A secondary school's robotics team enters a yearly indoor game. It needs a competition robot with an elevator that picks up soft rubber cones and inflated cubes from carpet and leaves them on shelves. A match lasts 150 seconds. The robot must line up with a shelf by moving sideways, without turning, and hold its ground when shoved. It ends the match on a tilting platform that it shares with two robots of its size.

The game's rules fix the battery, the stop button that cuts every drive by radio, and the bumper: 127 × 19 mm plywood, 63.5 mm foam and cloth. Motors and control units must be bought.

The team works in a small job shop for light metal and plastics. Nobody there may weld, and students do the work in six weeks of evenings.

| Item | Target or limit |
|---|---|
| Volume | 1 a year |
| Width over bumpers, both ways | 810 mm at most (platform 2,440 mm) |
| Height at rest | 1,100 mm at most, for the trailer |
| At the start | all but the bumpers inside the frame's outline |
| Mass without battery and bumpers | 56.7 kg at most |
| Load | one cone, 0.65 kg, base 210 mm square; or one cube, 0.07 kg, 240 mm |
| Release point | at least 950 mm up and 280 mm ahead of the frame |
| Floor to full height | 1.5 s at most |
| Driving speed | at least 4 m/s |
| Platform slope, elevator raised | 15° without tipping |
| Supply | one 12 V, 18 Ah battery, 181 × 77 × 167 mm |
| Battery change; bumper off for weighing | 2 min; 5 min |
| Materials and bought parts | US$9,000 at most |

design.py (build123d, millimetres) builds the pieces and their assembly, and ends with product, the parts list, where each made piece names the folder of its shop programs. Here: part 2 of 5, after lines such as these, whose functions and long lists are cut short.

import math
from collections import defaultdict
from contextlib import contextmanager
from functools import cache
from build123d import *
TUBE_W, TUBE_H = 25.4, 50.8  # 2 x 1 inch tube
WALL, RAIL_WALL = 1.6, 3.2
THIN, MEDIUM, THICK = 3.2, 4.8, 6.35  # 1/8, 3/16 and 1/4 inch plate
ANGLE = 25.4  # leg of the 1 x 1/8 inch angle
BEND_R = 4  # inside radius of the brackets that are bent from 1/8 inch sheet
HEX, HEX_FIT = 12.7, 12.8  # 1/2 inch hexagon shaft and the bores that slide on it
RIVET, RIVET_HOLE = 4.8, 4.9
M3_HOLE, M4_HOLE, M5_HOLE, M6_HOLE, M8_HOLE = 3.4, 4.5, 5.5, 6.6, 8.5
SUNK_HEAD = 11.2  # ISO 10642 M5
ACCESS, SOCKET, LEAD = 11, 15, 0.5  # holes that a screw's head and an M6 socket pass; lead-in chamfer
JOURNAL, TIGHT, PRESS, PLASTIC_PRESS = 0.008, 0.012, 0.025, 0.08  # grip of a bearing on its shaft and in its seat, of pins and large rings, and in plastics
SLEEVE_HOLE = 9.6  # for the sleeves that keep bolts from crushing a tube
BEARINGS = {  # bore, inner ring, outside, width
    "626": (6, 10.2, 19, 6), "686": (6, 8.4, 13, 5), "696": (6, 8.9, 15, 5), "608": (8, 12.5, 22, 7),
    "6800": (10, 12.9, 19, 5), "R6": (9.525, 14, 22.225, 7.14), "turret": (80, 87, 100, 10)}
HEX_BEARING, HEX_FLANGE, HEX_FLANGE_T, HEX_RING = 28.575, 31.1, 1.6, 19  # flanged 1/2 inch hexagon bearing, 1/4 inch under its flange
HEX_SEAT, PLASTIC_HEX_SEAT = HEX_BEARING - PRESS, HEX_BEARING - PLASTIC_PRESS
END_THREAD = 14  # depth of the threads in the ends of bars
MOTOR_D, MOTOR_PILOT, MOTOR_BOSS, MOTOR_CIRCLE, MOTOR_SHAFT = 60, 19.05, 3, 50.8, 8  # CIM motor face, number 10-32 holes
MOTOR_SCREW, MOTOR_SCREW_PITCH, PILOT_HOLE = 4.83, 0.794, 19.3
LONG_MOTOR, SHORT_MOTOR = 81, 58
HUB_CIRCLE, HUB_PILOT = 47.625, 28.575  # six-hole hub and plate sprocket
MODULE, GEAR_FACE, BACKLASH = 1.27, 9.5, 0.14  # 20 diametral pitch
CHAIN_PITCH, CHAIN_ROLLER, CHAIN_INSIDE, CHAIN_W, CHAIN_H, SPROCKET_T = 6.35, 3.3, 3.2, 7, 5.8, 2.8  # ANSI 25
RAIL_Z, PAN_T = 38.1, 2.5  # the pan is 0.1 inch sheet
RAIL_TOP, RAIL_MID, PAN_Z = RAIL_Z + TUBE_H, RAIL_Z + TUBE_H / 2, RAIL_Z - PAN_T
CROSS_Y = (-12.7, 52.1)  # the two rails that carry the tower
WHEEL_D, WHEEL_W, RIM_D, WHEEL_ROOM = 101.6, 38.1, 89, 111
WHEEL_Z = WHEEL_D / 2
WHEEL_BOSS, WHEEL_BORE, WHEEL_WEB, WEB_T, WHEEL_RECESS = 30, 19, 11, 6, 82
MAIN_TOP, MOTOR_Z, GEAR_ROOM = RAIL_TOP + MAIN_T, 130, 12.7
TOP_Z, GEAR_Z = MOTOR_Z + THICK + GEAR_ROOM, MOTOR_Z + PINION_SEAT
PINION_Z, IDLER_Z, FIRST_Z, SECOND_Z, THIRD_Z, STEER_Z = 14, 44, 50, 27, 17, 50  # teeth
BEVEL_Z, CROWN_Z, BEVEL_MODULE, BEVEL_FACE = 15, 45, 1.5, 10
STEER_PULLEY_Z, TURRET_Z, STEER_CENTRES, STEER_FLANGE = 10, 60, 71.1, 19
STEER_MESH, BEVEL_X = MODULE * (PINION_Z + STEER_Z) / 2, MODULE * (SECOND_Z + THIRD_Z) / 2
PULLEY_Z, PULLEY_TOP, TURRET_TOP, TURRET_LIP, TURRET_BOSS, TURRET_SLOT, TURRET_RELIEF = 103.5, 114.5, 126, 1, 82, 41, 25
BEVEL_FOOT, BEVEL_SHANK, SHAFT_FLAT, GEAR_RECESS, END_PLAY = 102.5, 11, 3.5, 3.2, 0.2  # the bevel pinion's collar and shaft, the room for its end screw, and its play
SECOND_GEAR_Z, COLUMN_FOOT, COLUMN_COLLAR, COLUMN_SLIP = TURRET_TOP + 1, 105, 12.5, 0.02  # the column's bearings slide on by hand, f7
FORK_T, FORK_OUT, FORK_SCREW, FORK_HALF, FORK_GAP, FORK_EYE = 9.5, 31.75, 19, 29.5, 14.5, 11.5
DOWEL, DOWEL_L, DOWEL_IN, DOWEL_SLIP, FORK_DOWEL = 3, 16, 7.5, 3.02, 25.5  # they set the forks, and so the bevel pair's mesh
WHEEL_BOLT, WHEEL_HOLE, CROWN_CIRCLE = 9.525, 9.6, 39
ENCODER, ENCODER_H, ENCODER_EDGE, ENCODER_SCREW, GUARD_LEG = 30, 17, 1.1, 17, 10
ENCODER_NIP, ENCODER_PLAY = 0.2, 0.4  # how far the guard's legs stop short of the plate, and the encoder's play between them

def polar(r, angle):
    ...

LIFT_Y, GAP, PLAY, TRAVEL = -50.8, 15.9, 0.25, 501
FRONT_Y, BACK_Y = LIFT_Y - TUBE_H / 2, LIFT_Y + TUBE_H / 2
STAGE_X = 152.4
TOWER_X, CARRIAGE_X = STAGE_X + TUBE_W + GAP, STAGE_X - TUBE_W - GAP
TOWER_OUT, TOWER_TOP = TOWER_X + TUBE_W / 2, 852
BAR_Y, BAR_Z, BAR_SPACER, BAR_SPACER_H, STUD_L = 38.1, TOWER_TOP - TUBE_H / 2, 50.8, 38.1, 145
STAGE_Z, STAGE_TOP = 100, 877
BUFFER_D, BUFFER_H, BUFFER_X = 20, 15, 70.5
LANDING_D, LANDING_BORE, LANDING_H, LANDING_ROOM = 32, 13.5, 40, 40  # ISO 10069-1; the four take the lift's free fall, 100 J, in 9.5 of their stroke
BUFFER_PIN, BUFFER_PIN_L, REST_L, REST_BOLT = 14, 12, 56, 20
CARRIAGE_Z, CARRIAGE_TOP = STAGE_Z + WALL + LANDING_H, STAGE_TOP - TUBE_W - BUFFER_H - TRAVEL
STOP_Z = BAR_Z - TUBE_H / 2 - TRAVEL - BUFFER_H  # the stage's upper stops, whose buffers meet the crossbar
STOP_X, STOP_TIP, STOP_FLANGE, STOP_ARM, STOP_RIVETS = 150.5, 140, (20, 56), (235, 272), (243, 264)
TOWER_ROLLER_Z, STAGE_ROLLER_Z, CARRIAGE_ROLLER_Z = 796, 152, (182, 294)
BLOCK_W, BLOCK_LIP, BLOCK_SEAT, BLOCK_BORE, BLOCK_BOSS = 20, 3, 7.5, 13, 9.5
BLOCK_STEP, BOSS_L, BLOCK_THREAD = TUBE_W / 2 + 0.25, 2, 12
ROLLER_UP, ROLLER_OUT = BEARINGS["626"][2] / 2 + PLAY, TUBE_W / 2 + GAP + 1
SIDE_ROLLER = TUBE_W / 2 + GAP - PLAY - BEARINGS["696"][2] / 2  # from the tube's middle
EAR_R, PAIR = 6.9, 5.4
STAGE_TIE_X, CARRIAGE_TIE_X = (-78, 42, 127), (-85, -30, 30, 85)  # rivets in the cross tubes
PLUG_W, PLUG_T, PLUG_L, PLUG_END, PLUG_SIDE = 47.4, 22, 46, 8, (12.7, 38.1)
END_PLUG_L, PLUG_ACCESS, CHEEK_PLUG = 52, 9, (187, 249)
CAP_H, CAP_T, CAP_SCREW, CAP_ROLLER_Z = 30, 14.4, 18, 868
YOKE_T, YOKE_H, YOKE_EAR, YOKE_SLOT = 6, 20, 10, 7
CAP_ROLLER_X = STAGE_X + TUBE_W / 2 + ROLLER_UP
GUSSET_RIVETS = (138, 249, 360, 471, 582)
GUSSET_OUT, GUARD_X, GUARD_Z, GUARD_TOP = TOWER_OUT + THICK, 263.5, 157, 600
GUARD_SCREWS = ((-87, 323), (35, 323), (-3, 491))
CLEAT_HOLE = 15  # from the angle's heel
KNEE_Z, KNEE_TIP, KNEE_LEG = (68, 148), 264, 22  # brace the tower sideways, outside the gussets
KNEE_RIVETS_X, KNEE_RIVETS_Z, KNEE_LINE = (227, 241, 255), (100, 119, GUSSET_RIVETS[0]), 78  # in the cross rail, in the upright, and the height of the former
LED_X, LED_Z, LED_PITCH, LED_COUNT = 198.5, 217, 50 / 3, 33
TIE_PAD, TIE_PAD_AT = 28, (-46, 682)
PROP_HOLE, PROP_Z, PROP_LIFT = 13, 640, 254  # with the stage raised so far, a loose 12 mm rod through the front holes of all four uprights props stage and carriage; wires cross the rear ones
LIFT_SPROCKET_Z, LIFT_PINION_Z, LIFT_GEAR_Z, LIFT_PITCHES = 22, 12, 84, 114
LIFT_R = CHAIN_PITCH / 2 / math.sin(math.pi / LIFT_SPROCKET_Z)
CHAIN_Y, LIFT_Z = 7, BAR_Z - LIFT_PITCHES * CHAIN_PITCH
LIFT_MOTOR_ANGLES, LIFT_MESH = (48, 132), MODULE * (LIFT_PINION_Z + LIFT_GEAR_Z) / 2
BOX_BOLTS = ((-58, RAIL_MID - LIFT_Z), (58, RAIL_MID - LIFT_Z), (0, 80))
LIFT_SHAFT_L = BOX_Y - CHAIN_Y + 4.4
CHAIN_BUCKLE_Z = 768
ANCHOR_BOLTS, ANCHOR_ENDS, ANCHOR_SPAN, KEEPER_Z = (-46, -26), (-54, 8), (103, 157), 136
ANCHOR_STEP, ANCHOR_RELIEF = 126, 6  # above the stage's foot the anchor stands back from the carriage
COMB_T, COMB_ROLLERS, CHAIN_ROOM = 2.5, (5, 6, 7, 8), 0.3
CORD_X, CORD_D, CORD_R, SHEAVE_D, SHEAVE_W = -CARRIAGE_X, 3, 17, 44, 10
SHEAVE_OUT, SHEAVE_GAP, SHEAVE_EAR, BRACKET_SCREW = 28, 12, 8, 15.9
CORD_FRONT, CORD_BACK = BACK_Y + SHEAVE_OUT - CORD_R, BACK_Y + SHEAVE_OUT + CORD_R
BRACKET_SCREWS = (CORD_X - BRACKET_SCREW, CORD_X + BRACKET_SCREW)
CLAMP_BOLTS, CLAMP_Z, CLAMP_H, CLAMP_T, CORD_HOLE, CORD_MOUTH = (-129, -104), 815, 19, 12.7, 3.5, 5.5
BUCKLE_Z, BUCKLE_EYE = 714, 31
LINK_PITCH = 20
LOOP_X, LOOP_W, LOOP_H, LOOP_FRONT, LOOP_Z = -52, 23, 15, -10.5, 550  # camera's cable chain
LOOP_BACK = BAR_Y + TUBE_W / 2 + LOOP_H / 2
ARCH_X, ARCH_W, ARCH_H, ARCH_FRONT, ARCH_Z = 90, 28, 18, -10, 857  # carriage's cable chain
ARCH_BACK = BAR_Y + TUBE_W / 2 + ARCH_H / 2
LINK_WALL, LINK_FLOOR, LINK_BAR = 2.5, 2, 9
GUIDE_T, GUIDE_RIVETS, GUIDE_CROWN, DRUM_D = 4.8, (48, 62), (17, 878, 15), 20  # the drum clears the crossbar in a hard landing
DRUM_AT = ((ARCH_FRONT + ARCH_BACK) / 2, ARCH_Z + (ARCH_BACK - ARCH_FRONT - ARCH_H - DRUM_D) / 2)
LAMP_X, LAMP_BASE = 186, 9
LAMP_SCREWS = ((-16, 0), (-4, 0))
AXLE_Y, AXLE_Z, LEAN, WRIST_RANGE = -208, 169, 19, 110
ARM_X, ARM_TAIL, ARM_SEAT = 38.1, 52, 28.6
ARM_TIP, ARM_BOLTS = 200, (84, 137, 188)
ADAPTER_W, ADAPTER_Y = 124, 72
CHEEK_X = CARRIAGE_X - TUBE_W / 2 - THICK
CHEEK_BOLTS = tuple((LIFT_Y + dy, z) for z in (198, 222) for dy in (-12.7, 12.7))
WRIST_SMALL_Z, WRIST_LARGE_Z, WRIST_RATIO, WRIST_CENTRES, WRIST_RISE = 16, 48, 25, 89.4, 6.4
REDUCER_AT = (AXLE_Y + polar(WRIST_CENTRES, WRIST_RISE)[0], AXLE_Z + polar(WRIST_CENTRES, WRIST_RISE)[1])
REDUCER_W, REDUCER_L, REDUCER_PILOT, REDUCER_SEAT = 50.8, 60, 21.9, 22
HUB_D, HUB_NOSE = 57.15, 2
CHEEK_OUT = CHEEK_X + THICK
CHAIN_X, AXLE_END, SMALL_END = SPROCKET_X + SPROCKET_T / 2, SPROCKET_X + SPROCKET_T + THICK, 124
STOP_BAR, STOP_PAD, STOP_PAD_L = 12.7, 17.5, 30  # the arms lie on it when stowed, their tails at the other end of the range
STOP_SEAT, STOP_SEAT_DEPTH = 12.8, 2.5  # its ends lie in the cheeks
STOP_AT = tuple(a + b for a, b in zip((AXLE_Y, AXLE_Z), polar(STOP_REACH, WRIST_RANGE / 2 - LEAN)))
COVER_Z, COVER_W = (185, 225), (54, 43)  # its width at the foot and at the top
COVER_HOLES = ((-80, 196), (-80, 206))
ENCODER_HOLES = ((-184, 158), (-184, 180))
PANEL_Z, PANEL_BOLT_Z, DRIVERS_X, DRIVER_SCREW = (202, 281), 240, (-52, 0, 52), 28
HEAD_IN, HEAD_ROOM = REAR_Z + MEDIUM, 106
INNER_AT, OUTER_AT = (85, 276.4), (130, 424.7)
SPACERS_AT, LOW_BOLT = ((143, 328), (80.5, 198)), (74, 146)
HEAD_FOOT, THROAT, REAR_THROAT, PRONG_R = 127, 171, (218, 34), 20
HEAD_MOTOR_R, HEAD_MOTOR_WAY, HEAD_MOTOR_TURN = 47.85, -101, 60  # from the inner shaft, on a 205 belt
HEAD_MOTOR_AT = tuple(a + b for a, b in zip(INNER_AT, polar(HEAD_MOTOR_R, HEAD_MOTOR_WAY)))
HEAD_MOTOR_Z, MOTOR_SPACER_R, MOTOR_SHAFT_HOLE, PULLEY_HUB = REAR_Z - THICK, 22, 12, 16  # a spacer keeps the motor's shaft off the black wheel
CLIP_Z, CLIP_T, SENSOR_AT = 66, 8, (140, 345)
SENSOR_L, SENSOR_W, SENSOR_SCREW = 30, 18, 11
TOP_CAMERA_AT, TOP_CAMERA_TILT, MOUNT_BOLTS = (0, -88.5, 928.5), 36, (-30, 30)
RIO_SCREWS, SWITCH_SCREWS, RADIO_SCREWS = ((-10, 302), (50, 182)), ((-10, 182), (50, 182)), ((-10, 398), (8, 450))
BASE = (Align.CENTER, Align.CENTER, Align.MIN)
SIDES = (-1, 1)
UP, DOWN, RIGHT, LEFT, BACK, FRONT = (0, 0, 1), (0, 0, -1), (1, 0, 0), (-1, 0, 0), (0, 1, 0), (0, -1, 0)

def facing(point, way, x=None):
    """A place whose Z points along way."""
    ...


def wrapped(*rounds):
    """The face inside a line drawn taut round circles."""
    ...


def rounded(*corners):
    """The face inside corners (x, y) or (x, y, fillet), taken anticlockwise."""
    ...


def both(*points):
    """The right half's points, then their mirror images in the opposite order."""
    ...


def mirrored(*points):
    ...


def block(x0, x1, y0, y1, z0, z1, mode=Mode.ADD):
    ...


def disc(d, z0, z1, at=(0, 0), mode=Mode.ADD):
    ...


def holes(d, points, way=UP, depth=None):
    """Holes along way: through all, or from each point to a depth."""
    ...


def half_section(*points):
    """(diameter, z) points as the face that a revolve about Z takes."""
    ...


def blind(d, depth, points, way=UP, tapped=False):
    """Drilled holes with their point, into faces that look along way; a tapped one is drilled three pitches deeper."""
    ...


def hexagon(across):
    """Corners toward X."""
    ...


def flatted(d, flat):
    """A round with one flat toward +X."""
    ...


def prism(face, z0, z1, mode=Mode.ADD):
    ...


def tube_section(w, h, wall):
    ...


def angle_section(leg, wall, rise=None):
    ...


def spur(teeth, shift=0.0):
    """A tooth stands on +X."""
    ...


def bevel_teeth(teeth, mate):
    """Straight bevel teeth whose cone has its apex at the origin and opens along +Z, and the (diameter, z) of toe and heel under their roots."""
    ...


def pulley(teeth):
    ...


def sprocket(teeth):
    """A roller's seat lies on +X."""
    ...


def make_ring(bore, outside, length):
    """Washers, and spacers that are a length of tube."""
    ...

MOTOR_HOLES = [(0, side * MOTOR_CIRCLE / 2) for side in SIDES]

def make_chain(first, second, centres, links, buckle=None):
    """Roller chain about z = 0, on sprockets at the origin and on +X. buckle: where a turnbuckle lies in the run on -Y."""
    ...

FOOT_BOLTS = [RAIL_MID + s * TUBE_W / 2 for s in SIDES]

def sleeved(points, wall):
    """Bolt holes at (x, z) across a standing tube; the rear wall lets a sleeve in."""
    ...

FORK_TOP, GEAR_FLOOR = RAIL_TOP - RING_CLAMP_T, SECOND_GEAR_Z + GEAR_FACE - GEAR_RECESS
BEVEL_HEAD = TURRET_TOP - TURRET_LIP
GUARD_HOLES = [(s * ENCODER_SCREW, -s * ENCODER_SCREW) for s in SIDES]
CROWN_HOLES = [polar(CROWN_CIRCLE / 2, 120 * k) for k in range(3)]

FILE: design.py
def make_fork():
    """Origin on the wheel's axis; the bevel pinion stands between its two legs."""
    top = FORK_TOP - WHEEL_Z
    with BuildPart() as fork:
        prism(rounded(*both((FORK_EYE - 2, -FORK_EYE, 8), (FORK_HALF, 18, 12), (FORK_HALF, top), (FORK_GAP, top), (FORK_GAP, 18, 6))), 0, FORK_T)
        Hole(WHEEL_HOLE / 2)
        blind(5, 12, [(s * FORK_SCREW, top, FORK_T / 2) for s in SIDES], BACK, tapped=True)
        blind(DOWEL - TIGHT, DOWEL_IN + 1, [(s * FORK_DOWEL, top, FORK_T / 2) for s in SIDES], BACK)
    return fork.part


def make_wheel():
    """The crown gear lies in the recess on +Z."""
    half, (_, _, seat, deep) = WHEEL_W / 2, BEARINGS["R6"]
    side = [(WHEEL_BORE, half - deep), (seat - TIGHT, half - deep), (seat - TIGHT, half - LEAD), (seat + 2 * LEAD, half), (WHEEL_BOSS, half)]
    with BuildPart() as wheel:
        revolve(half_section(*side, (WHEEL_BOSS, WHEEL_WEB), (WHEEL_RECESS, WHEEL_WEB), (WHEEL_RECESS, half), (RIM_D, half), (RIM_D, -half), (WHEEL_RECESS, -half),
                             (WHEEL_RECESS, WHEEL_WEB - WEB_T), (WHEEL_BOSS - 2, WHEEL_WEB - WEB_T), (WHEEL_BOSS - 2, -half), *((d, -z) for d, z in reversed(side[:4]))), Axis.Z)
        holes(M4_HOLE, CROWN_HOLES)
    return wheel.part


def make_wheel_spacer():
    return make_ring(WHEEL_HOLE, 13, FORK_OUT - FORK_T - WHEEL_W / 2)


def make_wheel_sleeve():
    return make_ring(WHEEL_HOLE, 13, WHEEL_W - 2 * BEARINGS["R6"][3])


def make_tyre():
    with BuildPart() as tyre:
        Cylinder(WHEEL_D / 2, WHEEL_W)
        chamfer(tyre.edges().filter_by(GeomType.CIRCLE), 1.5)
        Hole(RIM_D / 2)
    return tyre.part


def make_crown():
    """Origin at the apex of the bevel pair."""
    teeth, (toe, heel) = bevel_teeth(CROWN_Z, BEVEL_Z)
    back = BEVEL_X - WHEEL_WEB
    with BuildPart() as crown:
        revolve(half_section((WHEEL_BOSS + 0.05, toe[1]), toe, heel, (heel[0], back), (WHEEL_BOSS + 0.05, back)), Axis.Z)
        add(teeth)
        holes(4, CROWN_HOLES)
    return crown.part


def make_bevel_pinion():
    """Origin at the apex; its shaft slides up through both bearings to its collar, and the end screw keeps the gear on its flat."""
    teeth, (toe, heel) = bevel_teeth(BEVEL_Z, CROWN_Z)
    d, collar, flat, top = BEARINGS["608"][0] - JOURNAL, BEVEL_FOOT - WHEEL_Z, BEVEL_HEAD - WHEEL_Z, GEAR_FLOOR - WHEEL_Z
    with BuildPart() as pinion:
        revolve(half_section((0, toe[1]), toe, heel, (BEVEL_SHANK, heel[1]), (BEVEL_SHANK, collar), (d, collar), (d, top - LEAD), (d - 2 * LEAD, top), (0, top)), Axis.Z)
        add(teeth)
        block(SHAFT_FLAT, d, -d, d, flat, top, Mode.SUBTRACT)
        holes(4, [(0, 0, top)], depth=12)
    return pinion.part


def make_third_gear():
    boss = BEVEL_HEAD + END_PLAY - SECOND_GEAR_Z
    with BuildPart() as gear:
        prism(spur(THIRD_Z), 0, GEAR_FACE)
        disc(BEVEL_SHANK, boss, 0)
        prism(flatted(BEARINGS["608"][0] + 0.02, SHAFT_FLAT + 0.02), boss, GEAR_FACE, Mode.SUBTRACT)
        holes(10, [(0, 0, GEAR_FACE)], depth=GEAR_RECESS)
    return gear.part


def make_double_gear():
    """z is the height above the floor."""
    _, _, seat, deep = BEARINGS["6800"]
    top = GEAR_Z + GEAR_FACE
    with BuildPart() as gear:
        prism(spur(SECOND_Z), SECOND_GEAR_Z, SECOND_GEAR_Z + GEAR_FACE)
        disc(25, SECOND_GEAR_Z + GEAR_FACE, GEAR_Z)
        prism(spur(FIRST_Z), GEAR_Z, top)
        revolve(half_section((26, top), (26, top - 6), (54, top - 6), (54, top)), Axis.Z, mode=Mode.SUBTRACT)
        holes(seat - 3, [(0, 0, top)])
        holes(seat - TIGHT, [(0, 0, SECOND_GEAR_Z), (0, 0, top)], depth=deep)
    return gear.part


def make_idler():
    _, _, seat, deep = BEARINGS["608"]
    with BuildPart() as gear:
        prism(spur(IDLER_Z), 0, GEAR_FACE)
        revolve(half_section((28, GEAR_FACE), (28, 3.5), (47, 3.5), (47, GEAR_FACE)), Axis.Z, mode=Mode.SUBTRACT)
        Hole(seat / 2 - 1.5)
        disc(seat - TIGHT, GEAR_FACE - deep, GEAR_FACE, mode=Mode.SUBTRACT)
    return gear.part


def make_idler_pin():
    """Stands in the motor plate and the top plate; z is the height above the floor."""
    d, _, _, deep = BEARINGS["608"]
    seat, top = GEAR_Z + GEAR_FACE - deep, TOP_Z + THICK - 0.5
    with BuildPart() as pin:
        revolve(half_section((0, MOTOR_Z), (d - 1, MOTOR_Z), (d + PRESS, MOTOR_Z + 0.5), (d + PRESS, MOTOR_Z + THICK), (12, MOTOR_Z + THICK), (12, seat), (d + JOURNAL, seat),
                             (d + JOURNAL, top - 0.5), (d - 1, top), (0, top)), Axis.Z)
    return pin.part


def make_steer_shaft():
    """The small pulley, in one with its shaft; z is the height above the floor."""
    d, ring, _, deep = BEARINGS["686"]
    with BuildPart() as shaft:
        disc(d + JOURNAL, MAIN_TOP - deep, TOP_Z + deep)
        disc(ring, MAIN_TOP, TOP_Z)
        for z in (PULLEY_Z - 0.5, PULLEY_TOP - 0.5):
            disc(STEER_FLANGE, z, z + 1)
        prism(pulley(STEER_PULLEY_Z), PULLEY_Z, PULLEY_TOP)
        disc(12, PULLEY_TOP, GEAR_Z)
        disc(16, GEAR_Z - 3, GEAR_Z)
        prism(hexagon(HEX), GEAR_Z, GEAR_Z + GEAR_FACE)
    return shaft.part


def make_wheel_bolt():
    with BuildPart() as bolt:
        revolve(half_section((0, -2 * FORK_OUT - 12), (8, -2 * FORK_OUT - 12), (8, -2 * FORK_OUT), (WHEEL_BOLT, -2 * FORK_OUT), (WHEEL_BOLT, 0), (14.3, 0), (14.3, 6.4), (0, 6.4)), Axis.Z)
        prism(hexagon(4.8), 2.5, 6.4, Mode.SUBTRACT)
    return bolt.part


def make_steer_encoder():
    with BuildPart() as encoder:
        Box(ENCODER, ENCODER, ENCODER_H, align=BASE)
        chamfer(encoder.edges().filter_by(Axis.Z), ENCODER_EDGE)
        disc(21, 0, 1, mode=Mode.SUBTRACT)
    return encoder.part


def make_encoder_guard():
    """Two crossed ribs, which the screws draw down on the encoder; its corners lie in notches of the four legs."""
    with BuildPart() as guard:
        with BuildSketch(Plane.XY.offset(ENCODER_H)):
            for turn in (45, -45):
                SlotCenterToCenter(2 * math.sqrt(2) * ENCODER_SCREW, GUARD_LEG, rotation=turn)
            Rectangle(2 * ENCODER_SCREW, 2 * ENCODER_SCREW)
            with PolarLocations(11.5, 4):
                RegularPolygon(4, 3, rotation=60, mode=Mode.SUBTRACT)
        extrude(amount=3)
        with BuildSketch(Plane.XY.offset(ENCODER_NIP)):
            with GridLocations(2 * ENCODER_SCREW, 2 * ENCODER_SCREW, 2, 2):
                Circle(GUARD_LEG / 2)
            Rectangle(ENCODER + ENCODER_PLAY, ENCODER + ENCODER_PLAY, mode=Mode.SUBTRACT)
        extrude(amount=ENCODER_H - ENCODER_NIP)
        holes(M3_HOLE, GUARD_HOLES)
    return guard.part


# ================================================================ tower: heights are above the floor, and an upright's outer wall is on +X
SPAN = 2 * STAGE_X - TUBE_W
BAR_BOLTS = [BAR_Z + s * TUBE_W / 2 for s in SIDES]
KNEE_HOLES = [(LIFT_Y + TUBE_W / 2, z) for z in KNEE_RIVETS_Z]
GUSSET_HOLES = [(LIFT_Y + s * TUBE_W / 2, z) for z in GUSSET_RIVETS for s in SIDES]
CLEAT_Y = CROSS_Y[1] + TUBE_W / 2
LOOP_END, ARCH_END = (STAGE_TOP - TUBE_W / 2, BAR_Z), (CARRIAGE_TOP - TUBE_W / 2, BAR_Z)


def flat_tube(length):
    """2 x 1 inch tube along X, lying on its wide face."""
    extrude(Plane.YZ * tube_section(TUBE_H, TUBE_W, WALL), length / 2, both=True)


def edge_rivets(points, sides=SIDES):
    """Rivet holes at (x, z) in a tube's narrow walls."""
    for side in sides:
        holes(RIVET_HOLE, [(x, side * TUBE_H / 2, z) for x, z in points], (0, side, 0), WALL)


def wall_screws(along, height, d=M5_HOLE, access=ACCESS):
    """Screw holes in a tube's top wall, with access holes below them."""
    holes(d, [(x, 0, height / 2) for x in along], UP, WALL)
    holes(access, [(x, 0, -height / 2) for x in along], DOWN, WALL)


def make_upright():
    with BuildPart() as upright:
        prism(tube_section(TUBE_W, TUBE_H, WALL), RAIL_Z, TOWER_TOP)
        holes(M5_HOLE, [(0, 0, z) for z in (*FOOT_BOLTS, TOWER_ROLLER_Z, *BAR_BOLTS)], BACK)
        holes(PROP_HOLE, [(0, s * TUBE_W / 2, PROP_Z) for s in SIDES], RIGHT)
        holes(RIVET_HOLE, [(TUBE_W / 2, s * TUBE_W / 2, z) for z in (*KNEE_RIVETS_Z[:-1], *GUSSET_RIVETS) for s in SIDES], RIGHT, WALL)
    return upright.part


def make_foot_plug():
    """Keeps the foot bolts from crushing the upright"""
    with BuildPart() as plug:
        Box(PLUG_T, PLUG_W, PLUG_L)
        holes(M5_HOLE, [(0, 0, z - RAIL_MID) for z in FOOT_BOLTS], BACK)
    return plug.part


def make_crossbar():
    with BuildPart() as bar:
        extrude(Plane.YZ * tube_section(TUBE_W, TUBE_H, WALL), TOWER_OUT, both=True)
        sleeved([(s * TOWER_X, z - BAR_Z) for s in SIDES for z in BAR_BOLTS] + [(x, CLAMP_Z - BAR_Z) for x in CLAMP_BOLTS], WALL)
        holes(M8_HOLE, [(LIFT_R, TUBE_W / 2, 0)], BACK, WALL)
        holes(12.1, [(LIFT_R, -TUBE_W / 2, 0)], FRONT, WALL)
        holes(RIVET_HOLE, [(x, TUBE_W / 2, 0) for x in (LOOP_X, CARRIAGE_TIE_X[-1])], BACK, WALL)
        wall_screws([LAMP_X + x for x, _ in LAMP_SCREWS], TUBE_H, M4_HOLE, PLUG_ACCESS)
    return bar.part


def make_crossbar_spacer():
    """Stands the crossbar off an upright, whose rear face is y = 0."""
    with BuildPart() as spacer:
        block(-TUBE_W / 4, TUBE_W / 4, 0, BAR_SPACER, -BAR_SPACER_H / 2, BAR_SPACER_H / 2)
        holes(M5_HOLE, [(0, 0, z - BAR_Z) for z in BAR_BOLTS], BACK)
    return spacer.part


def make_rest_angle():
    """Under a landing buffer; its X leg lies on the pan, its Y leg on the front cross rail."""
    with BuildPart() as angle:
        prism(angle_section(TUBE_H, THICK), -REST_L / 2, REST_L / 2)
        holes(M5_HOLE, [(BACK_Y - LIFT_Y, 0, 0)], FRONT, THICK)
        holes(M5_HOLE, [(0, FOOT_BOLTS[1] - RAIL_Z, s * REST_BOLT) for s in SIDES], LEFT, THICK)
    return angle.part


def make_rest_post():
    return make_ring(M5_HOLE, LANDING_D, STAGE_Z - LANDING_H - RAIL_Z - THICK)


def make_buffer_pin():
    """A landing buffer is pushed over it."""
    with BuildPart() as pin:
        revolve(half_section((5, 0), (BUFFER_PIN, 0), (BUFFER_PIN, BUFFER_PIN_L - 1), (BUFFER_PIN - 2, BUFFER_PIN_L), (5, BUFFER_PIN_L)), Axis.Z)
    return pin.part


KNEE_BEND = GUSSET_OUT + BEND_R + THIN
KNEE_WEB = [(KNEE_BEND, KNEE_Z[0]), (KNEE_TIP, KNEE_Z[0], 4), (KNEE_TIP, RAIL_TOP, 8), (KNEE_BEND + 6, KNEE_Z[1], 4), (KNEE_BEND, KNEE_Z[1])]


def make_knee(left=False):
    """Its web lies on the front cross rail, its flange on the gusset; in the robot's coordinates."""
    inner, front, toe = GUSSET_OUT + THIN, BACK_Y - THIN, BACK_Y - KNEE_LEG
    with BuildPart() as knee:
        extrude(Plane.XZ.offset(-BACK_Y) * rounded(*KNEE_WEB), THIN, dir=FRONT)
        prism(rounded((GUSSET_OUT, toe), (inner, toe), (inner, front, BEND_R), (KNEE_BEND + 1, front), (KNEE_BEND + 1, BACK_Y), (GUSSET_OUT, BACK_Y, BEND_R + THIN)), *KNEE_Z)
        holes(RIVET_HOLE, [(x, BACK_Y, KNEE_LINE) for x in KNEE_RIVETS_X], BACK, THIN)
        holes(RIVET_HOLE, [(GUSSET_OUT, *p) for p in KNEE_HOLES], LEFT, THIN)
        if left:
            mirror(about=Plane.YZ, mode=Mode.REPLACE)
    return knee.part


def make_gusset():
    """X is the robot's y and Y its z; it stands astride both cross rails."""
    notch = (BACK_Y - 0.5, CLEAT_Y + 0.5, RAIL_TOP + 0.5)
    with BuildPart() as gusset:
        prism(rounded((-112, 42, 3), (notch[0], 42), (notch[0], notch[2]), (notch[1], notch[2]), (notch[1], 42), (104, 42, 3), (104, 130, 20), (16, 491, 60), (-36, 596, 2), (-81, 596, 2)), 0, THICK)
        for window in (((-94, 132), (-79, 132), (-79, 210), (-89.5, 210)), ((-89, 222), (-79, 222), (-79, 298), (-85.5, 298))):
            prism(rounded(*((*p, 2.5) for p in window)), 0, THICK, Mode.SUBTRACT)
        for window in (((-14, 104), (88, 104), (76, 168), (-14, 168)), ((-14, 196), (69, 196), (47, 288), (-14, 288)), ((-14, 336), (35, 336), (23, 384), (-14, 384))):
            prism(rounded(*((*p, 8) for p in window)), 0, THICK, Mode.SUBTRACT)
        holes(RIVET_HOLE, GUSSET_HOLES + KNEE_HOLES[:-1] + [(CLEAT_Y + CLEAT_HOLE, z) for z in FOOT_BOLTS])
        holes(M4_HOLE, sorted({*RIO_SCREWS, *SWITCH_SCREWS, *RADIO_SCREWS}))
        holes(M5_HOLE, GUARD_SCREWS)
    return gusset.part


def make_cleat():
    with BuildPart() as cleat:
        prism(angle_section(ANGLE, THIN), -TUBE_H / 2 + 2, TUBE_H / 2 - 2)
        holes(RIVET_HOLE, [(CLEAT_HOLE, 0, s * TUBE_W / 2) for s in SIDES], FRONT, THIN)
        holes(RIVET_HOLE, [(0, CLEAT_HOLE, s * TUBE_W / 2) for s in SIDES], LEFT, THIN)
    return cleat.part


def make_guard(left=False):
    """The rear notch clears a module, the left guard's two front notches the cameras."""
    foot = [(-114, 277, 2), (-80, 240, 4), (-20, 240, 4), (-20, GUARD_Z, 2)] if left else [(-123, GUARD_Z, 2)]
    head = [(-25, GUARD_TOP, 2), (-25, 480, 4), (-100, 480, 2)] if left else [(-92, GUARD_TOP, 2)]
    with BuildPart() as guard:
        prism(rounded(*foot, (75, GUARD_Z, 2), (73, 187, 4), (122, 187, 2), (23, GUARD_TOP, 2), *head), 0, MEDIUM)
        holes(M5_HOLE, GUARD_SCREWS)
    return guard.part


def make_roller_block():
    """Lies across a tube's narrow face (z = 0) with a lip down its side; the roller's boss is on +X."""
    r, tail, nose = BLOCK_W / 2, -TUBE_W / 2, ROLLER_OUT - BOSS_L
    with BuildPart() as piece:
        extrude(Plane.YZ.offset(tail) * wrapped((-r, -BLOCK_LIP, 0), (r, -BLOCK_LIP, 0), (0, ROLLER_UP, r)), nose - tail, dir=RIGHT)
        block(tail, BLOCK_STEP, -r, r, -BLOCK_LIP, 0, Mode.SUBTRACT)
        with BuildSketch(Plane.YZ.offset(nose)):
            with Locations((0, ROLLER_UP)):
                Circle(BLOCK_BOSS / 2)
        extrude(amount=ROLLER_OUT - nose)
        holes(M5_HOLE, [(0, 0)])
        disc(BLOCK_BORE, BLOCK_SEAT, ROLLER_UP + r, mode=Mode.SUBTRACT)
        blind(6, BLOCK_THREAD, [(ROLLER_OUT, 0, ROLLER_UP)], RIGHT, tapped=True)
    return piece.part


def make_guide_post():
    """Plugs an upright's top (z = 0) and carries the side roller's yoke."""
    with BuildPart() as post:
        with BuildSketch():
            RectangleRounded(PLUG_T, PLUG_W, 2)
        extrude(amount=-PLUG_L)
        block(TUBE_W / 2 - CAP_T, TUBE_W / 2, -TUBE_H / 2, TUBE_H / 2, 0, CAP_H)
        holes(M5_HOLE, [(0, 0, z - TOWER_TOP) for z in BAR_BOLTS], BACK)
        holes(M5_HOLE, [(0, s * CAP_SCREW, CAP_ROLLER_Z - TOWER_TOP) for s in SIDES], RIGHT)
    return post.part


YOKE_REACH = TOWER_OUT - CAP_T - CAP_ROLLER_X


def make_yoke():
    """Its back is x = 0; the roller stands between its ears on -X."""
    tip, half = -YOKE_REACH - 5.5, TUBE_H / 2
    side = [(0, half), (-YOKE_T, half), (-YOKE_T, YOKE_EAR, 3.2), (tip, YOKE_EAR), (tip, YOKE_SLOT / 2), (-YOKE_T + 0.5, YOKE_SLOT / 2, 3.2)]
    with BuildPart() as yoke:
        prism(rounded(*side, *((x, -y, *r) for x, y, *r in reversed(side))), -YOKE_H / 2, YOKE_H / 2)
        holes(M5_HOLE, [(0, s * CAP_SCREW, 0) for s in SIDES], RIGHT)
        holes(BEARINGS["626"][0] - TIGHT, [(-YOKE_REACH, 0, 0)], BACK)
    return yoke.part


def make_light_strip():
    with BuildPart() as strip:
        block(-5, 5, 0, LED_COUNT * LED_PITCH, 0, 0.8)
        with Locations(*((0, (k + 0.5) * LED_PITCH, 0.8) for k in range(LED_COUNT))):
            Box(5, 5, 1.6, align=BASE)
    return strip.part


def make_limit_switch():
    with BuildPart() as switch:
        with BuildSketch():
            RectangleRounded(12, 28, 2)
        extrude(amount=7)
    return switch.part


def make_tie_pad():
    with BuildPart() as pad:
        Box(TIE_PAD, TIE_PAD, 1.5, align=BASE)
        Box(10, 12, 5, align=BASE)
        block(-5, 5, -2.6, 2.6, 1.5, 3.7, Mode.SUBTRACT)
    return pad.part


def make_lamp_base():
    with BuildPart() as base:
        with BuildSketch():
            RectangleRounded(50, 62, 3)
        extrude(amount=3)
        with BuildSketch():
            Rectangle(2 * (TOWER_OUT - LAMP_X), TUBE_W)
        extrude(amount=3 - LAMP_BASE)
        holes(M4_HOLE, LAMP_SCREWS)
    return base.part


def make_lamp():
    with BuildPart() as lamp:
        disc(48, 0, 20)
        holes(4, LAMP_SCREWS, depth=14)
    return lamp.part

def make_lamp_lens():
    with BuildPart() as lens:
        with BuildSketch(Plane.XZ):
            add(rounded((0, 20), (24, 20), (24, 27, 3), (17, 43, 5), (0, 43)))
        revolve()
        with Locations((0, 0, 21)), PolarLocations(24, 36):
            Box(0.8, 1, 6, align=BASE, mode=Mode.SUBTRACT)
        revolve(half_section((0, 20), (44, 20), (44, 26), (31, 41), (0, 41)), Axis.Z, mode=Mode.SUBTRACT)
    return lens.part


# ================================================================ lift gearbox: origin on the output shaft, Y up, Z toward the front
LIFT_MOTORS = [Pos(*polar(LIFT_MESH, a)) * Rot(Z=a) for a in LIFT_MOTOR_ANGLES]


def make_gearbox_plate(rear=False):
    (left, right, top), motors = BOX_BOLTS, [tuple(m.position)[:2] for m in LIFT_MOTORS]
    with BuildPart() as plate:
        if rear:
            prism(wrapped((*left, 10), (*right, 10), (*motors[0], 34), (*top, 10), (*motors[1], 34)), 0, THICK)
            holes(PILOT_HOLE, motors)
            holes(M5_HOLE, [(m * Pos(p)).position for m in LIFT_MOTORS for p in MOTOR_HOLES])
        else:
            prism(wrapped((*left, 10), (0, -140, -105), (*right, 10), (110, 45, -85), (*top, 10), (-110, 45, -85)), 0, THICK)
        Hole(HEX_SEAT / 2)
        holes(M5_HOLE if rear else 5, BOX_BOLTS)
    return plate.part


def make_hex_shaft(length):
    """Hexagon bar with both ends tapped M6."""
    with BuildPart() as shaft:
        prism(hexagon(HEX), 0, length)
        revolve(half_section((0, 0), (HEX - 0.4, 0), (HEX + 2.6, 1.5), (HEX + 2.6, length - 1.5), (HEX - 0.4, length), (0, length)), Axis.Z, mode=Mode.INTERSECT)
        blind(6, END_THREAD, [(0, 0, length)], UP, tapped=True)
        blind(6, END_THREAD, [(0, 0, 0)], DOWN, tapped=True)
    return shaft.part


def make_lift_shaft():
    return make_hex_shaft(LIFT_SHAFT_L)


def make_sprocket_spacer():
    return make_ring(8.1, 12, BAR_Y + TUBE_W / 2 - WALL - CHAIN_Y - BEARINGS["608"][3] / 2)


def make_idler_sprocket():
    _, _, seat, width = BEARINGS["608"]
    with BuildPart() as wheel:
        prism(sprocket(LIFT_SPROCKET_Z), -SPROCKET_T / 2, SPROCKET_T / 2)
        Cylinder(15, width)
        Hole((seat - TIGHT) / 2)
    return wheel.part


def make_lift_chain():
    return make_chain(LIFT_SPROCKET_Z, LIFT_SPROCKET_Z, BAR_Z - LIFT_Z, 2 * LIFT_PITCHES + LIFT_SPROCKET_Z, CHAIN_BUCKLE_Z - LIFT_Z)


ANCHOR_FRONT = CHAIN_Y - BACK_Y - THIN


def make_chain_anchor():
    """Y is the robot's z; the chain runs on x = 0, z = 0, between the comb's seat and a keeper."""
    lane, floor = CHAIN_H / 2 + CHAIN_ROOM, CHAIN_W / 2 + CHAIN_ROOM
    with BuildPart() as anchor:
        block(*ANCHOR_ENDS, *ANCHOR_SPAN, floor, ANCHOR_FRONT)
        block(ANCHOR_ENDS[0], -lane, *ANCHOR_SPAN, COMB_T / 2, floor)
        block(lane, ANCHOR_ENDS[1], KEEPER_Z, ANCHOR_SPAN[1], -CHAIN_W / 2, floor)
        block(*ANCHOR_ENDS, ANCHOR_STEP, ANCHOR_SPAN[1], ANCHOR_FRONT - ANCHOR_RELIEF, ANCHOR_FRONT, Mode.SUBTRACT)
        holes(M5_HOLE, [(x, STAGE_Z + TUBE_W / 2) for x in ANCHOR_BOLTS])
    return anchor.part


def make_chain_comb():
    """Its teeth stand between the chain's rollers."""
    rollers = [LIFT_Z + k * CHAIN_PITCH for k in COMB_ROLLERS]
    with BuildPart() as comb:
        with BuildSketch():
            add(rounded((ANCHOR_ENDS[0], ANCHOR_SPAN[0], 2), (-12, ANCHOR_SPAN[0], 2), (-6, rollers[0] - 3, 2), (2, rollers[0]), (2, rollers[-1]), (-6, rollers[-1] + 3, 2), (ANCHOR_ENDS[0], rollers[-1] + 3, 2)))
            with Locations(*((3, z) for z in rollers)):
                SlotCenterToCenter(6, CHAIN_ROLLER + 0.2, mode=Mode.SUBTRACT)
        extrude(amount=COMB_T / 2, both=True)
        holes(M5_HOLE, [(x, STAGE_Z + TUBE_W / 2) for x in ANCHOR_BOLTS])
    return comb.part


# ================================================================ stage and carriage
STAGE_OUT, STOP_BEND = STAGE_X + TUBE_W / 2, STOP_Z - THIN - BEND_R
STOP_HOLES = [(LIFT_Y + s * TUBE_W / 2, z) for z in STOP_RIVETS for s in SIDES]
STOP_WEB = [(STOP_FLANGE[0], STOP_BEND), (STOP_FLANGE[0], STOP_ARM[1], 4), (FRONT_Y + 4, STOP_ARM[1], 4), (FRONT_Y + 4, STOP_ARM[0], 4), (STOP_FLANGE[0], STOP_ARM[0], 20),
            (STOP_FLANGE[1], STOP_RIVETS[1], 10), (STOP_FLANGE[1], STOP_BEND)]


def pairs(x):
    return [s * (x + t * PAIR) for s in SIDES for t in SIDES]


def make_stage_upright(left=False):
    """The left one also carries the upper sheave's bracket."""
    top = STAGE_TOP - TUBE_W / 2
    with BuildPart() as upright:
        prism(tube_section(TUBE_W, TUBE_H, WALL), STAGE_Z, STAGE_TOP)
        holes(M5_HOLE, [(-TUBE_W / 2, s * PLUG_END, top) for s in SIDES], LEFT, WALL)
        holes(PLUG_ACCESS, [(TUBE_W / 2, s * PLUG_END, top) for s in SIDES], RIGHT, WALL)
        if left:
            edge_rivets([(s * PAIR, top) for s in SIDES], (-1,))
        holes(M5_HOLE, [(0, 0, STAGE_ROLLER_Z)], BACK)
        holes(PROP_HOLE, [(0, s * TUBE_W / 2, PROP_Z - PROP_LIFT) for s in SIDES], RIGHT)
        edge_rivets([(s * PAIR, STAGE_Z + TUBE_W / 2) for s in SIDES])
        holes(RIVET_HOLE, [(TUBE_W / 2, y - LIFT_Y, z) for y, z in STOP_HOLES], RIGHT, WALL)
    return upright.part


def make_stage_stop(left=False):
    """Reaches back from the stage's upright, to carry a buffer under the crossbar; in the robot's coordinates."""
    inner, outer, start = STAGE_OUT, STAGE_OUT + THIN, STOP_BEND - 1
    flange = rounded((inner, start), (outer, start), (outer, STOP_Z, BEND_R + THIN), (STOP_TIP, STOP_Z), (STOP_TIP, STOP_Z - THIN), (inner, STOP_Z - THIN, BEND_R))
    with BuildPart() as stop:
        extrude(Plane.YZ.offset(inner) * rounded(*STOP_WEB), THIN, dir=RIGHT)
        extrude(Plane.XZ.offset(-STOP_FLANGE[0]) * flange, STOP_FLANGE[1] - STOP_FLANGE[0], dir=BACK)
        holes(RIVET_HOLE, [(inner, *p) for p in STOP_HOLES], LEFT, THIN)
        holes(M5_HOLE, [(STOP_X, BAR_Y, STOP_Z)], UP, THIN)
        if left:
            mirror(about=Plane.YZ, mode=Mode.REPLACE)
    return stop.part


def make_stage_top():
    with BuildPart() as bar:
        flat_tube(SPAN)
        holes(M5_HOLE, [(s * (SPAN / 2 - x), -TUBE_H / 2, 0) for s in SIDES for x in PLUG_SIDE], FRONT, WALL)
        holes(M5_HOLE, [(x, TUBE_H / 2, 0) for x in BRACKET_SCREWS], BACK, WALL)
        edge_rivets([(x, 0) for x in (LOOP_X, *GUIDE_RIVETS)], (1,))
        wall_screws(MOUNT_BOLTS, TUBE_W)
    return bar.part


def make_stage_foot():
    """The carriage's landing buffers stand on its lower wall, right above the stage's own."""
    with BuildPart() as bar:
        flat_tube(SPAN)
        edge_rivets([(x, 0) for x in STAGE_TIE_X])
        holes(SLEEVE_HOLE, [(x, 0, 0) for x in (*ANCHOR_BOLTS, *BRACKET_SCREWS)], BACK)
        wall_screws([s * BUFFER_X for s in SIDES], TUBE_W, LANDING_ROOM, M5_HOLE)
    return bar.part


def make_plug():
    """Fills a cross tube's end, which lies at x = 0."""
    with BuildPart() as plug:
        block(-END_PLUG_L, 0, -PLUG_W / 2, PLUG_W / 2, -PLUG_T / 2, PLUG_T / 2)
        blind(5, 10, [(0, s * PLUG_END, 0) for s in SIDES], RIGHT, tapped=True)
        blind(5, 8, [(-x, -PLUG_W / 2, 0) for x in PLUG_SIDE], FRONT, tapped=True)
        blind(5, 9, [(-SPAN / 2 - x, PLUG_W / 2, 0) for x in BRACKET_SCREWS], BACK, tapped=True)
    return plug.part


def make_tie(side_x, rivets, bolts=()):
    """Joins two side tubes at +-side_x to a cross tube; its ears hold the side rollers."""
    out, half = side_x + TUBE_W / 2, TUBE_W / 2
    with BuildPart() as tie:
        prism(wrapped((-out + 2, -half + 2, 2), (out - 2, -half + 2, 2), (side_x + SIDE_ROLLER, 0, EAR_R), (out - 2, half - 2, 2), (-out + 2, half - 2, 2), (-side_x - SIDE_ROLLER, 0, EAR_R)), 0, THIN)
        holes(RIVET_HOLE, [(x, 0) for x in (*pairs(side_x), *rivets)])
        holes(6.1, [(s * (side_x + SIDE_ROLLER), 0) for s in SIDES])
        if bolts:
            holes(M5_HOLE, [(x, 0) for x in bolts])
    return tie.part


def make_stage_tie():
    return make_tie(STAGE_X, STAGE_TIE_X, (*ANCHOR_BOLTS, *BRACKET_SCREWS))


def make_carriage_tie():
    return make_tie(CARRIAGE_X, CARRIAGE_TIE_X)


def make_roller_spacer():
    return make_ring(6.1, 9, (TUBE_H - BEARINGS["696"][3]) / 2)


CARRIAGE_BARS = (CARRIAGE_Z + TUBE_W / 2, CARRIAGE_TOP - TUBE_W / 2)


def make_carriage_side():
    with BuildPart() as tube:
        prism(tube_section(TUBE_W, TUBE_H, WALL), CARRIAGE_Z, CARRIAGE_TOP)
        holes(M5_HOLE, [(0, 0, z) for z in (*CARRIAGE_ROLLER_Z, PANEL_BOLT_Z)], BACK)
        holes(M5_HOLE, [(0, y - LIFT_Y, z) for y, z in CHEEK_BOLTS], RIGHT)
        edge_rivets([(s * PAIR, z) for s in SIDES for z in CARRIAGE_BARS])
    return tube.part


def make_cheek_plug():
    """Keeps the bolts of cheek and panel from crushing the carriage's side; z is the height above the floor"""
    half = (PLUG_W - PLAY) / 2
    with BuildPart() as plug:
        block(-PLUG_T / 2, PLUG_T / 2, -half, half, *CHEEK_PLUG)
        holes(M5_HOLE, [(0, y - LIFT_Y, z) for y, z in CHEEK_BOLTS], RIGHT)
        holes(M5_HOLE, [(0, 0, PANEL_BOLT_Z)], BACK)
    return plug.part


def make_carriage_bar():
    with BuildPart() as bar:
        flat_tube(2 * CARRIAGE_X - TUBE_W)
        edge_rivets([(x, 0) for x in CARRIAGE_TIE_X])
        wall_screws([s * BUFFER_X for s in SIDES], TUBE_W)
    return bar.part


def make_driver_panel():
    with BuildPart() as panel:
        prism(rounded(*both((CARRIAGE_X - 30, PANEL_Z[0], 6), (CARRIAGE_X + 11, PANEL_BOLT_Z - 10, 6), (CARRIAGE_X + 11, PANEL_BOLT_Z + 10, 6), (CARRIAGE_X - 30, PANEL_Z[1], 6))), 0, THIN)
        holes(M5_HOLE, [(s * CARRIAGE_X, PANEL_BOLT_Z) for s in SIDES])
        holes(M4_HOLE, [(x, PANEL_BOLT_Z + s * DRIVER_SCREW) for x in DRIVERS_X for s in SIDES])
    return panel.part


def make_driver():
    with BuildPart() as driver:
        Box(35, 70, 25, align=BASE)
        chamfer(driver.edges().group_by(Axis.Z)[-1], 4)
        holes(4, [(0, s * DRIVER_SCREW) for s in SIDES], depth=9)
    return driver.part


# ================================================================ cord and cable chains
def make_sheave():
    """Its bearing goes in at the face z = 0 and lies under the groove."""
    seat, deep = BEARINGS["626"][2] - PLASTIC_PRESS, (SHEAVE_W + BEARINGS["626"][3]) / 2
    root, groove = 2 * CORD_R - CORD_D, CORD_D + 1
    with BuildPart() as sheave:
        revolve(half_section((seat, 0), (SHEAVE_D, 0), (SHEAVE_D, (SHEAVE_W - groove) / 2), (root, (SHEAVE_W - groove) / 2), (root, (SHEAVE_W + groove) / 2), (SHEAVE_D, (SHEAVE_W + groove) / 2),
                             (SHEAVE_D, SHEAVE_W), (16, SHEAVE_W), (16, deep), (seat, deep)), Axis.Z)
    return sheave.part


BRACKET_FOOT = (-STAGE_X - TUBE_W / 2 - CORD_X, BRACKET_SCREW + 7.5)


def make_sheave_bracket(out, rise):
    """A fork about the cord's plane, x = 0; its foot, y = 0, reaches over the stage's upright and ties the corner."""
    half = TUBE_W / 2
    with BuildPart() as bracket:
        block(*BRACKET_FOOT, 0, MEDIUM, -half, half)
        for side in SIDES:
            block(side * SHEAVE_GAP / 2, side * (SHEAVE_GAP / 2 + MEDIUM), 0, out + SHEAVE_EAR, -half, half)
        holes(M5_HOLE, [(x - CORD_X, 0, 0) for x in BRACKET_SCREWS], BACK)
        holes(RIVET_HOLE, [(x - CORD_X, 0, 0) for x in pairs(STAGE_X)[:2]], BACK)
        holes(6.1, [(0, out, rise)], RIGHT)
    return bracket.part


def cord_hole(x, z, height):
    """Along Y through a block of that height; both mouths are countersunk, so that no edge bites the cord."""
    with Locations(*(facing((x, s * height / 2, z), (0, s, 0)) for s in SIDES)):
        CounterSinkHole(CORD_HOLE / 2, CORD_MOUTH / 2, height / 2, counter_sink_angle=90)


def make_cord_clamp():
    """On the crossbar; each cord's spliced eye passes through it."""
    with BuildPart() as clamp:
        block(CLAMP_BOLTS[0] - 7, CLAMP_BOLTS[1] + 7, -CLAMP_H / 2, CLAMP_H / 2, 0, CLAMP_T)
        holes(M5_HOLE, [(x, 0) for x in CLAMP_BOLTS])
        cord_hole(CORD_X, BAR_Y - TUBE_W / 2 - CORD_BACK, CLAMP_H)
    return clamp.part


EYE_T, EYE_H = 12.7, 19


def make_cord_eye():
    """On the carriage; the cord's spliced eye passes through it."""
    with BuildPart() as eye:
        Box(TUBE_W, EYE_H, EYE_T, align=BASE)
        holes(RIVET_HOLE, [(s * PAIR, 0) for s in SIDES])
        cord_hole(0, CORD_FRONT - BACK_Y - THIN, EYE_H)
    return eye.part


def make_turnbuckle():
    with BuildPart() as buckle:
        prism(hexagon(14), -13, 13)
        Hole(2.5)
    return buckle.part


def make_buckle_eye():
    with BuildPart() as eye:
        disc(5, 3, BUCKLE_EYE - 5)
        prism(hexagon(9), 13, 17)
        with Locations(facing((0, 0, BUCKLE_EYE), FRONT)):
            Torus(6, 1.8)
    return eye.part


def make_cable_chain(width, height, radius, legs, ends):
    """A U that opens toward +Y, its legs at -+radius. Each end link has a floor on its -X side, with a foot and a rivet hole: ends gives (foot, the hole's z)."""
    inner, outer, half = radius - height / 2, radius + height / 2, width / 2
    tops = [leg + LINK_PITCH / 2 for leg in legs]
    wall = wrapped((-outer, tops[0], 0), (0, 0, outer), (outer, tops[1], 0), (inner, tops[1], 0), (0, 0, -inner), (-inner, tops[0], 0))
    bent = round(math.pi * radius / LINK_PITCH)
    links = [Pos(side * radius, leg - k * LINK_PITCH) for side, leg in zip(SIDES, legs) for k in range(1, int(leg / LINK_PITCH) + 1)]
    links += [Rot(Z=-180 * (k + 0.5) / bent) * Pos(radius, 0) for k in range(bent)]
    with BuildPart() as chain:
        for side in SIDES:
            prism(wall, *sorted((side * half, side * (half - LINK_WALL))))
        with Locations(*(link * Pos(s * (height - LINK_FLOOR - 1) / 2, 0) for link in links for s in SIDES)):
            Box(LINK_FLOOR, LINK_BAR, width - LINK_WALL)
        with Locations(*(link * Pos(0, 0, s * half) for link in links for s in SIDES)):
            Cylinder(height / 5, 1.6, mode=Mode.SUBTRACT)
        for side, leg, (foot, hole) in zip(SIDES, legs, ends):
            floor = side * radius - height / 2
            block(floor - foot, floor + LINK_FLOOR, leg - LINK_PITCH / 2, leg + LINK_PITCH / 2, hole - 6, hole + 6)
            block(floor, floor + LINK_FLOOR, leg - LINK_PITCH / 2, leg + LINK_PITCH / 2, -half, half)
            holes(RIVET_HOLE, [(floor, leg, hole)], RIGHT, foot + LINK_FLOOR)
    return chain.part


LOOP_FOOT, ARCH_FOOT = LOOP_FRONT - LOOP_H / 2 - BACK_Y, ARCH_FRONT - ARCH_H / 2 - BACK_Y - THIN


def make_camera_chain():
    return make_cable_chain(LOOP_W, LOOP_H, (LOOP_BACK - LOOP_FRONT) / 2, [z - LOOP_Z for z in LOOP_END], [(LOOP_FOOT, 0), (0, 0)])


def make_carriage_chain():
    hole = ARCH_X - CARRIAGE_TIE_X[-1]
    return make_cable_chain(ARCH_W, ARCH_H, (ARCH_BACK - ARCH_FRONT) / 2, [ARCH_Z - z for z in ARCH_END], [(ARCH_FOOT, hole), (0, hole)])


GUIDE_IN = ARCH_W / 2 + 1


def make_chain_guide():
    """On the stage's top bar; X is the robot's y, Y its z and Z its x."""
    low, high = STAGE_TOP - TUBE_W + 1, STAGE_TOP
    with BuildPart() as guide:
        block(BACK_Y, BACK_Y + GUIDE_T, low, high, GUIDE_RIVETS[0] - 8, ARCH_X + GUIDE_IN)
        for side in SIDES:
            prism(wrapped((BACK_Y, high, 0), (BACK_Y, low, 0), (*DRUM_AT, DRUM_D / 2), GUIDE_CROWN), *sorted((ARCH_X + side * GUIDE_IN, ARCH_X + side * (GUIDE_IN + GUIDE_T))))
        holes(M5_HOLE, [(*DRUM_AT, ARCH_X)])
        holes(RIVET_HOLE, [(BACK_Y, STAGE_TOP - TUBE_W / 2, x) for x in GUIDE_RIVETS], LEFT, GUIDE_T)
    return guide.part


def make_chain_drum():
    return make_ring(M5_HOLE, DRUM_D, 2 * GUIDE_IN - 0.6)


# ================================================================ wrist
HUB_HOLES = [polar(HUB_CIRCLE / 2, 30 + 60 * k) for k in range(6)]
REDUCER_HOLES = [polar(MOTOR_CIRCLE / 2, 45 + 90 * k) for k in range(4)]


def make_cheek():
    """X is the robot's y and Y its z."""
    (y, z), low = REDUCER_AT, CARRIAGE_Z + TUBE_W + 1
    with BuildPart() as cheek:
        prism(wrapped((AXLE_Y, AXLE_Z, 24), (y + 20, z - 20, 9), (y + 38, low - 8, -8), (BACK_Y - 6, low + 4, 4), (BACK_Y - 6, 228, 4), (FRONT_Y + 6, 228, 4), (FRONT_Y - 14, 225, -14), (*STOP_AT, 11)), 0, THICK)
        holes(HEX_SEAT, [(AXLE_Y, AXLE_Z)])
        holes(REDUCER_SEAT, [REDUCER_AT])
        holes(M5_HOLE, CHEEK_BOLTS)
        holes(4, [*ENCODER_HOLES, *COVER_HOLES])
    return cheek.part


CHEEK_SUNK = [STOP_AT, *((REDUCER_AT[0] + y, REDUCER_AT[1] + z) for y, z in REDUCER_HOLES)]


def make_right_cheek():
    with BuildPart() as cheek:
        add(make_cheek())
        with Locations(*((*p, THICK) for p in CHEEK_SUNK)):
            CounterSinkHole(M5_HOLE / 2, SUNK_HEAD / 2, counter_sink_angle=90)
        holes(STOP_SEAT, [(*STOP_AT, 0)], DOWN, STOP_SEAT_DEPTH)
    return cheek.part


def make_left_cheek():
    with BuildPart() as cheek:
        add(make_cheek())
        with Locations(facing((*STOP_AT, 0), DOWN)):
            CounterSinkHole(M5_HOLE / 2, SUNK_HEAD / 2, counter_sink_angle=90)
        holes(STOP_SEAT, [(*STOP_AT, THICK)], UP, STOP_SEAT_DEPTH)
    return cheek.part


def make_stop_bar():
    length = 2 * (CHEEK_X + STOP_SEAT_DEPTH)
    with BuildPart() as bar:
        disc(STOP_BAR, 0, length)
        blind(5, END_THREAD, [(0, 0, length)], UP, tapped=True)
        blind(5, END_THREAD, [(0, 0, 0)], DOWN, tapped=True)
    return bar.part


def make_reducer():
    """Planetary gearbox with its motor; the mounting face is z = 0."""
    with BuildPart() as case:
        with BuildSketch():
            RectangleRounded(REDUCER_W, REDUCER_W, 6)
        extrude(amount=-REDUCER_L)
        disc(MOTOR_D, -REDUCER_L - SHORT_MOTOR, -REDUCER_L)
        disc(REDUCER_PILOT, 0, 3)
        disc(HEX_RING + 0.1, -40, 3, mode=Mode.SUBTRACT)
        disc(24.1, -REDUCER_L - 45, -40, mode=Mode.SUBTRACT)
        holes(5, REDUCER_HOLES, depth=12)
    return case.part


def make_reducer_rotor():
    with BuildPart() as rotor:
        disc(24, -REDUCER_L - 44.9, -40.1)
    return rotor.part


def make_reducer_shaft():
    with BuildPart() as shaft:
        disc(HEX_RING, -39.9, THICK)
        prism(hexagon(HEX), THICK, SMALL_END - CHEEK_X)
        holes(6, [(0, 0, SMALL_END - CHEEK_X)], depth=13)
    return shaft.part


def make_wrist_axle():
    return make_hex_shaft(2 * AXLE_END)


def make_hub():
    """Six-hole hub; its pilot and nose are on +Z."""
    with BuildPart() as hub:
        disc(HUB_D, -THICK, 0)
        disc(HUB_PILOT - 0.05, 0, SPROCKET_T)
        disc(HEX_RING, SPROCKET_T, SPROCKET_T + HUB_NOSE)
        prism(hexagon(HEX_FIT), -THICK, SPROCKET_T + HUB_NOSE, Mode.SUBTRACT)
        holes(M5_HOLE, HUB_HOLES)
    return hub.part


def make_plate_sprocket():
    with BuildPart() as wheel:
        prism(sprocket(WRIST_LARGE_Z), 0, SPROCKET_T)
        Hole(HUB_PILOT / 2)
        holes(5.1, HUB_HOLES)
        with PolarLocations(35.5, 6):
            Hole(5.5)
    return wheel.part


def make_wrist_encoder():
    """X is the robot's y and Y its z."""
    with BuildPart() as case:
        prism(wrapped((AXLE_Y, AXLE_Z, 19), (*ENCODER_HOLES[0], 5), (*ENCODER_HOLES[1], 5)), CHEEK_OUT - AXLE_END + 0.5, 0)
        disc(HEX_FLANGE + 1, -HEX_FLANGE_T - 0.5, 0, (AXLE_Y, AXLE_Z), Mode.SUBTRACT)
        holes(HEX_RING + 0.1, [(AXLE_Y, AXLE_Z)])
        holes(M4_HOLE, ENCODER_HOLES)
    return case.part


def make_hex_sleeve(length, bore=HEX_FIT):
    with BuildPart() as sleeve:
        disc(HEX_RING, 0, length)
        prism(hexagon(bore), 0, length, Mode.SUBTRACT)
    return sleeve.part


PRINTED_HEX = HEX + 0.2
AXLE_SLEEVE = CHEEK_X - ARM_X - TUBE_W / 2 - THICK


def make_axle_sleeve():
    return make_hex_sleeve(AXLE_SLEEVE, PRINTED_HEX)


def make_wire_cover():
    """Inside the right cheek; X is the robot's y, Y its z, and Z runs from the cheek's face."""
    front = REDUCER_AT[0] + MOTOR_D / 2 + 1
    with BuildPart() as cover:
        block(front, FRONT_Y + 3, *COVER_Z, -3, 0)
        extrude(Plane.YZ.offset(front) * rounded((COVER_Z[0], 0), (COVER_Z[0], -COVER_W[0]), (COVER_Z[1], -COVER_W[1]), (COVER_Z[1], 0)), 3, dir=RIGHT)
        holes(M4_HOLE, COVER_HOLES)
    return cover.part


def make_arm():
    with BuildPart() as arm:
        extrude(Plane.XZ.offset(ARM_TAIL) * tube_section(TUBE_W, TUBE_H, RAIL_WALL), ARM_TAIL + ARM_TIP, dir=BACK)
        holes(ARM_SEAT, [(0, 0, 0)], RIGHT)
        holes(M5_HOLE, [(TUBE_W / 2, s * HUB_CIRCLE / 2, 0) for s in SIDES], RIGHT, RAIL_WALL)
        holes(SLEEVE_HOLE, [(-TUBE_W / 2, s * HUB_CIRCLE / 2, 0) for s in SIDES], LEFT, RAIL_WALL)
        holes(M6_HOLE, [(0, y, TUBE_H / 2) for y in ARM_BOLTS], UP, RAIL_WALL)
        holes(SOCKET, [(0, y, -TUBE_H / 2) for y in ARM_BOLTS], DOWN, RAIL_WALL)
    return arm.part


def make_adapter():
    with BuildPart() as plate:
        prism(rounded(*both((ADAPTER_W / 2, ADAPTER_Y, 1), (ADAPTER_W / 2, ARM_TIP, 1))), 0, THIN)
        disc(2 * REAR_THROAT[1], 0, THIN, (0, REAR_THROAT[0]), Mode.SUBTRACT)
        holes(M6_HOLE, [(s * ARM_X, y) for s in SIDES for y in ARM_BOLTS])
    return plate.part


# ================================================================ head
HEAD_MOTORS = {s: Pos(s * HEAD_MOTOR_AT[0], HEAD_MOTOR_AT[1]) * Rot(Z=s * (HEAD_MOTOR_TURN - 90)) for s in SIDES}
HEAD_EDGE = [(82, HEAD_FOOT + 10, 10), (132, 182, -40), (138, 322, 25), (*OUTER_AT, PRONG_R)]
MOUTH_SENSOR = facing((*SENSOR_AT, CLIP_Z + CLIP_T + SENSOR_L / 2), LEFT, UP)


def make_front_plate():
    with BuildPart() as plate:
        prism(wrapped(*both(*HEAD_EDGE, (85, 324, -25), (*INNER_AT, 21), (0, THROAT + 65, -65))), 0, MEDIUM)
        holes(PLASTIC_HEX_SEAT, mirrored(INNER_AT, OUTER_AT))
        holes(M6_HOLE, mirrored(*SPACERS_AT, LOW_BOLT))
    return plate.part


def make_rear_plate():
    with BuildPart() as plate:
        prism(wrapped(*both(*HEAD_EDGE, (85, 338, -25), (*INNER_AT, 36), (0, REAR_THROAT[0], -REAR_THROAT[1]))), 0, MEDIUM)
        holes(PLASTIC_HEX_SEAT, mirrored(INNER_AT, OUTER_AT))
        holes(M6_HOLE, mirrored(*SPACERS_AT, LOW_BOLT, *((ARM_X, y) for y in ARM_BOLTS[1:])))
        holes(MOTOR_SHAFT_HOLE, mirrored(HEAD_MOTOR_AT))
        holes(M5_HOLE, [(m * Pos(p)).position for m in HEAD_MOTORS.values() for p in MOTOR_HOLES])
    return plate.part


def make_motor_spacer():
    with BuildPart() as plate:
        prism(wrapped((*MOTOR_HOLES[0], 6), (0, 0, MOTOR_SPACER_R), (*MOTOR_HOLES[1], 6), (0, 0, MOTOR_SPACER_R)), 0, THICK)
        Hole(PILOT_HOLE / 2)
        holes(M5_HOLE, MOTOR_HOLES)
    return plate.part


def make_head_spacer():
    return make_hex_shaft(HEAD_ROOM)


def make_head_shaft():
    return make_hex_shaft(HEAD_ROOM + 2 * (MEDIUM + HEX_FLANGE_T))
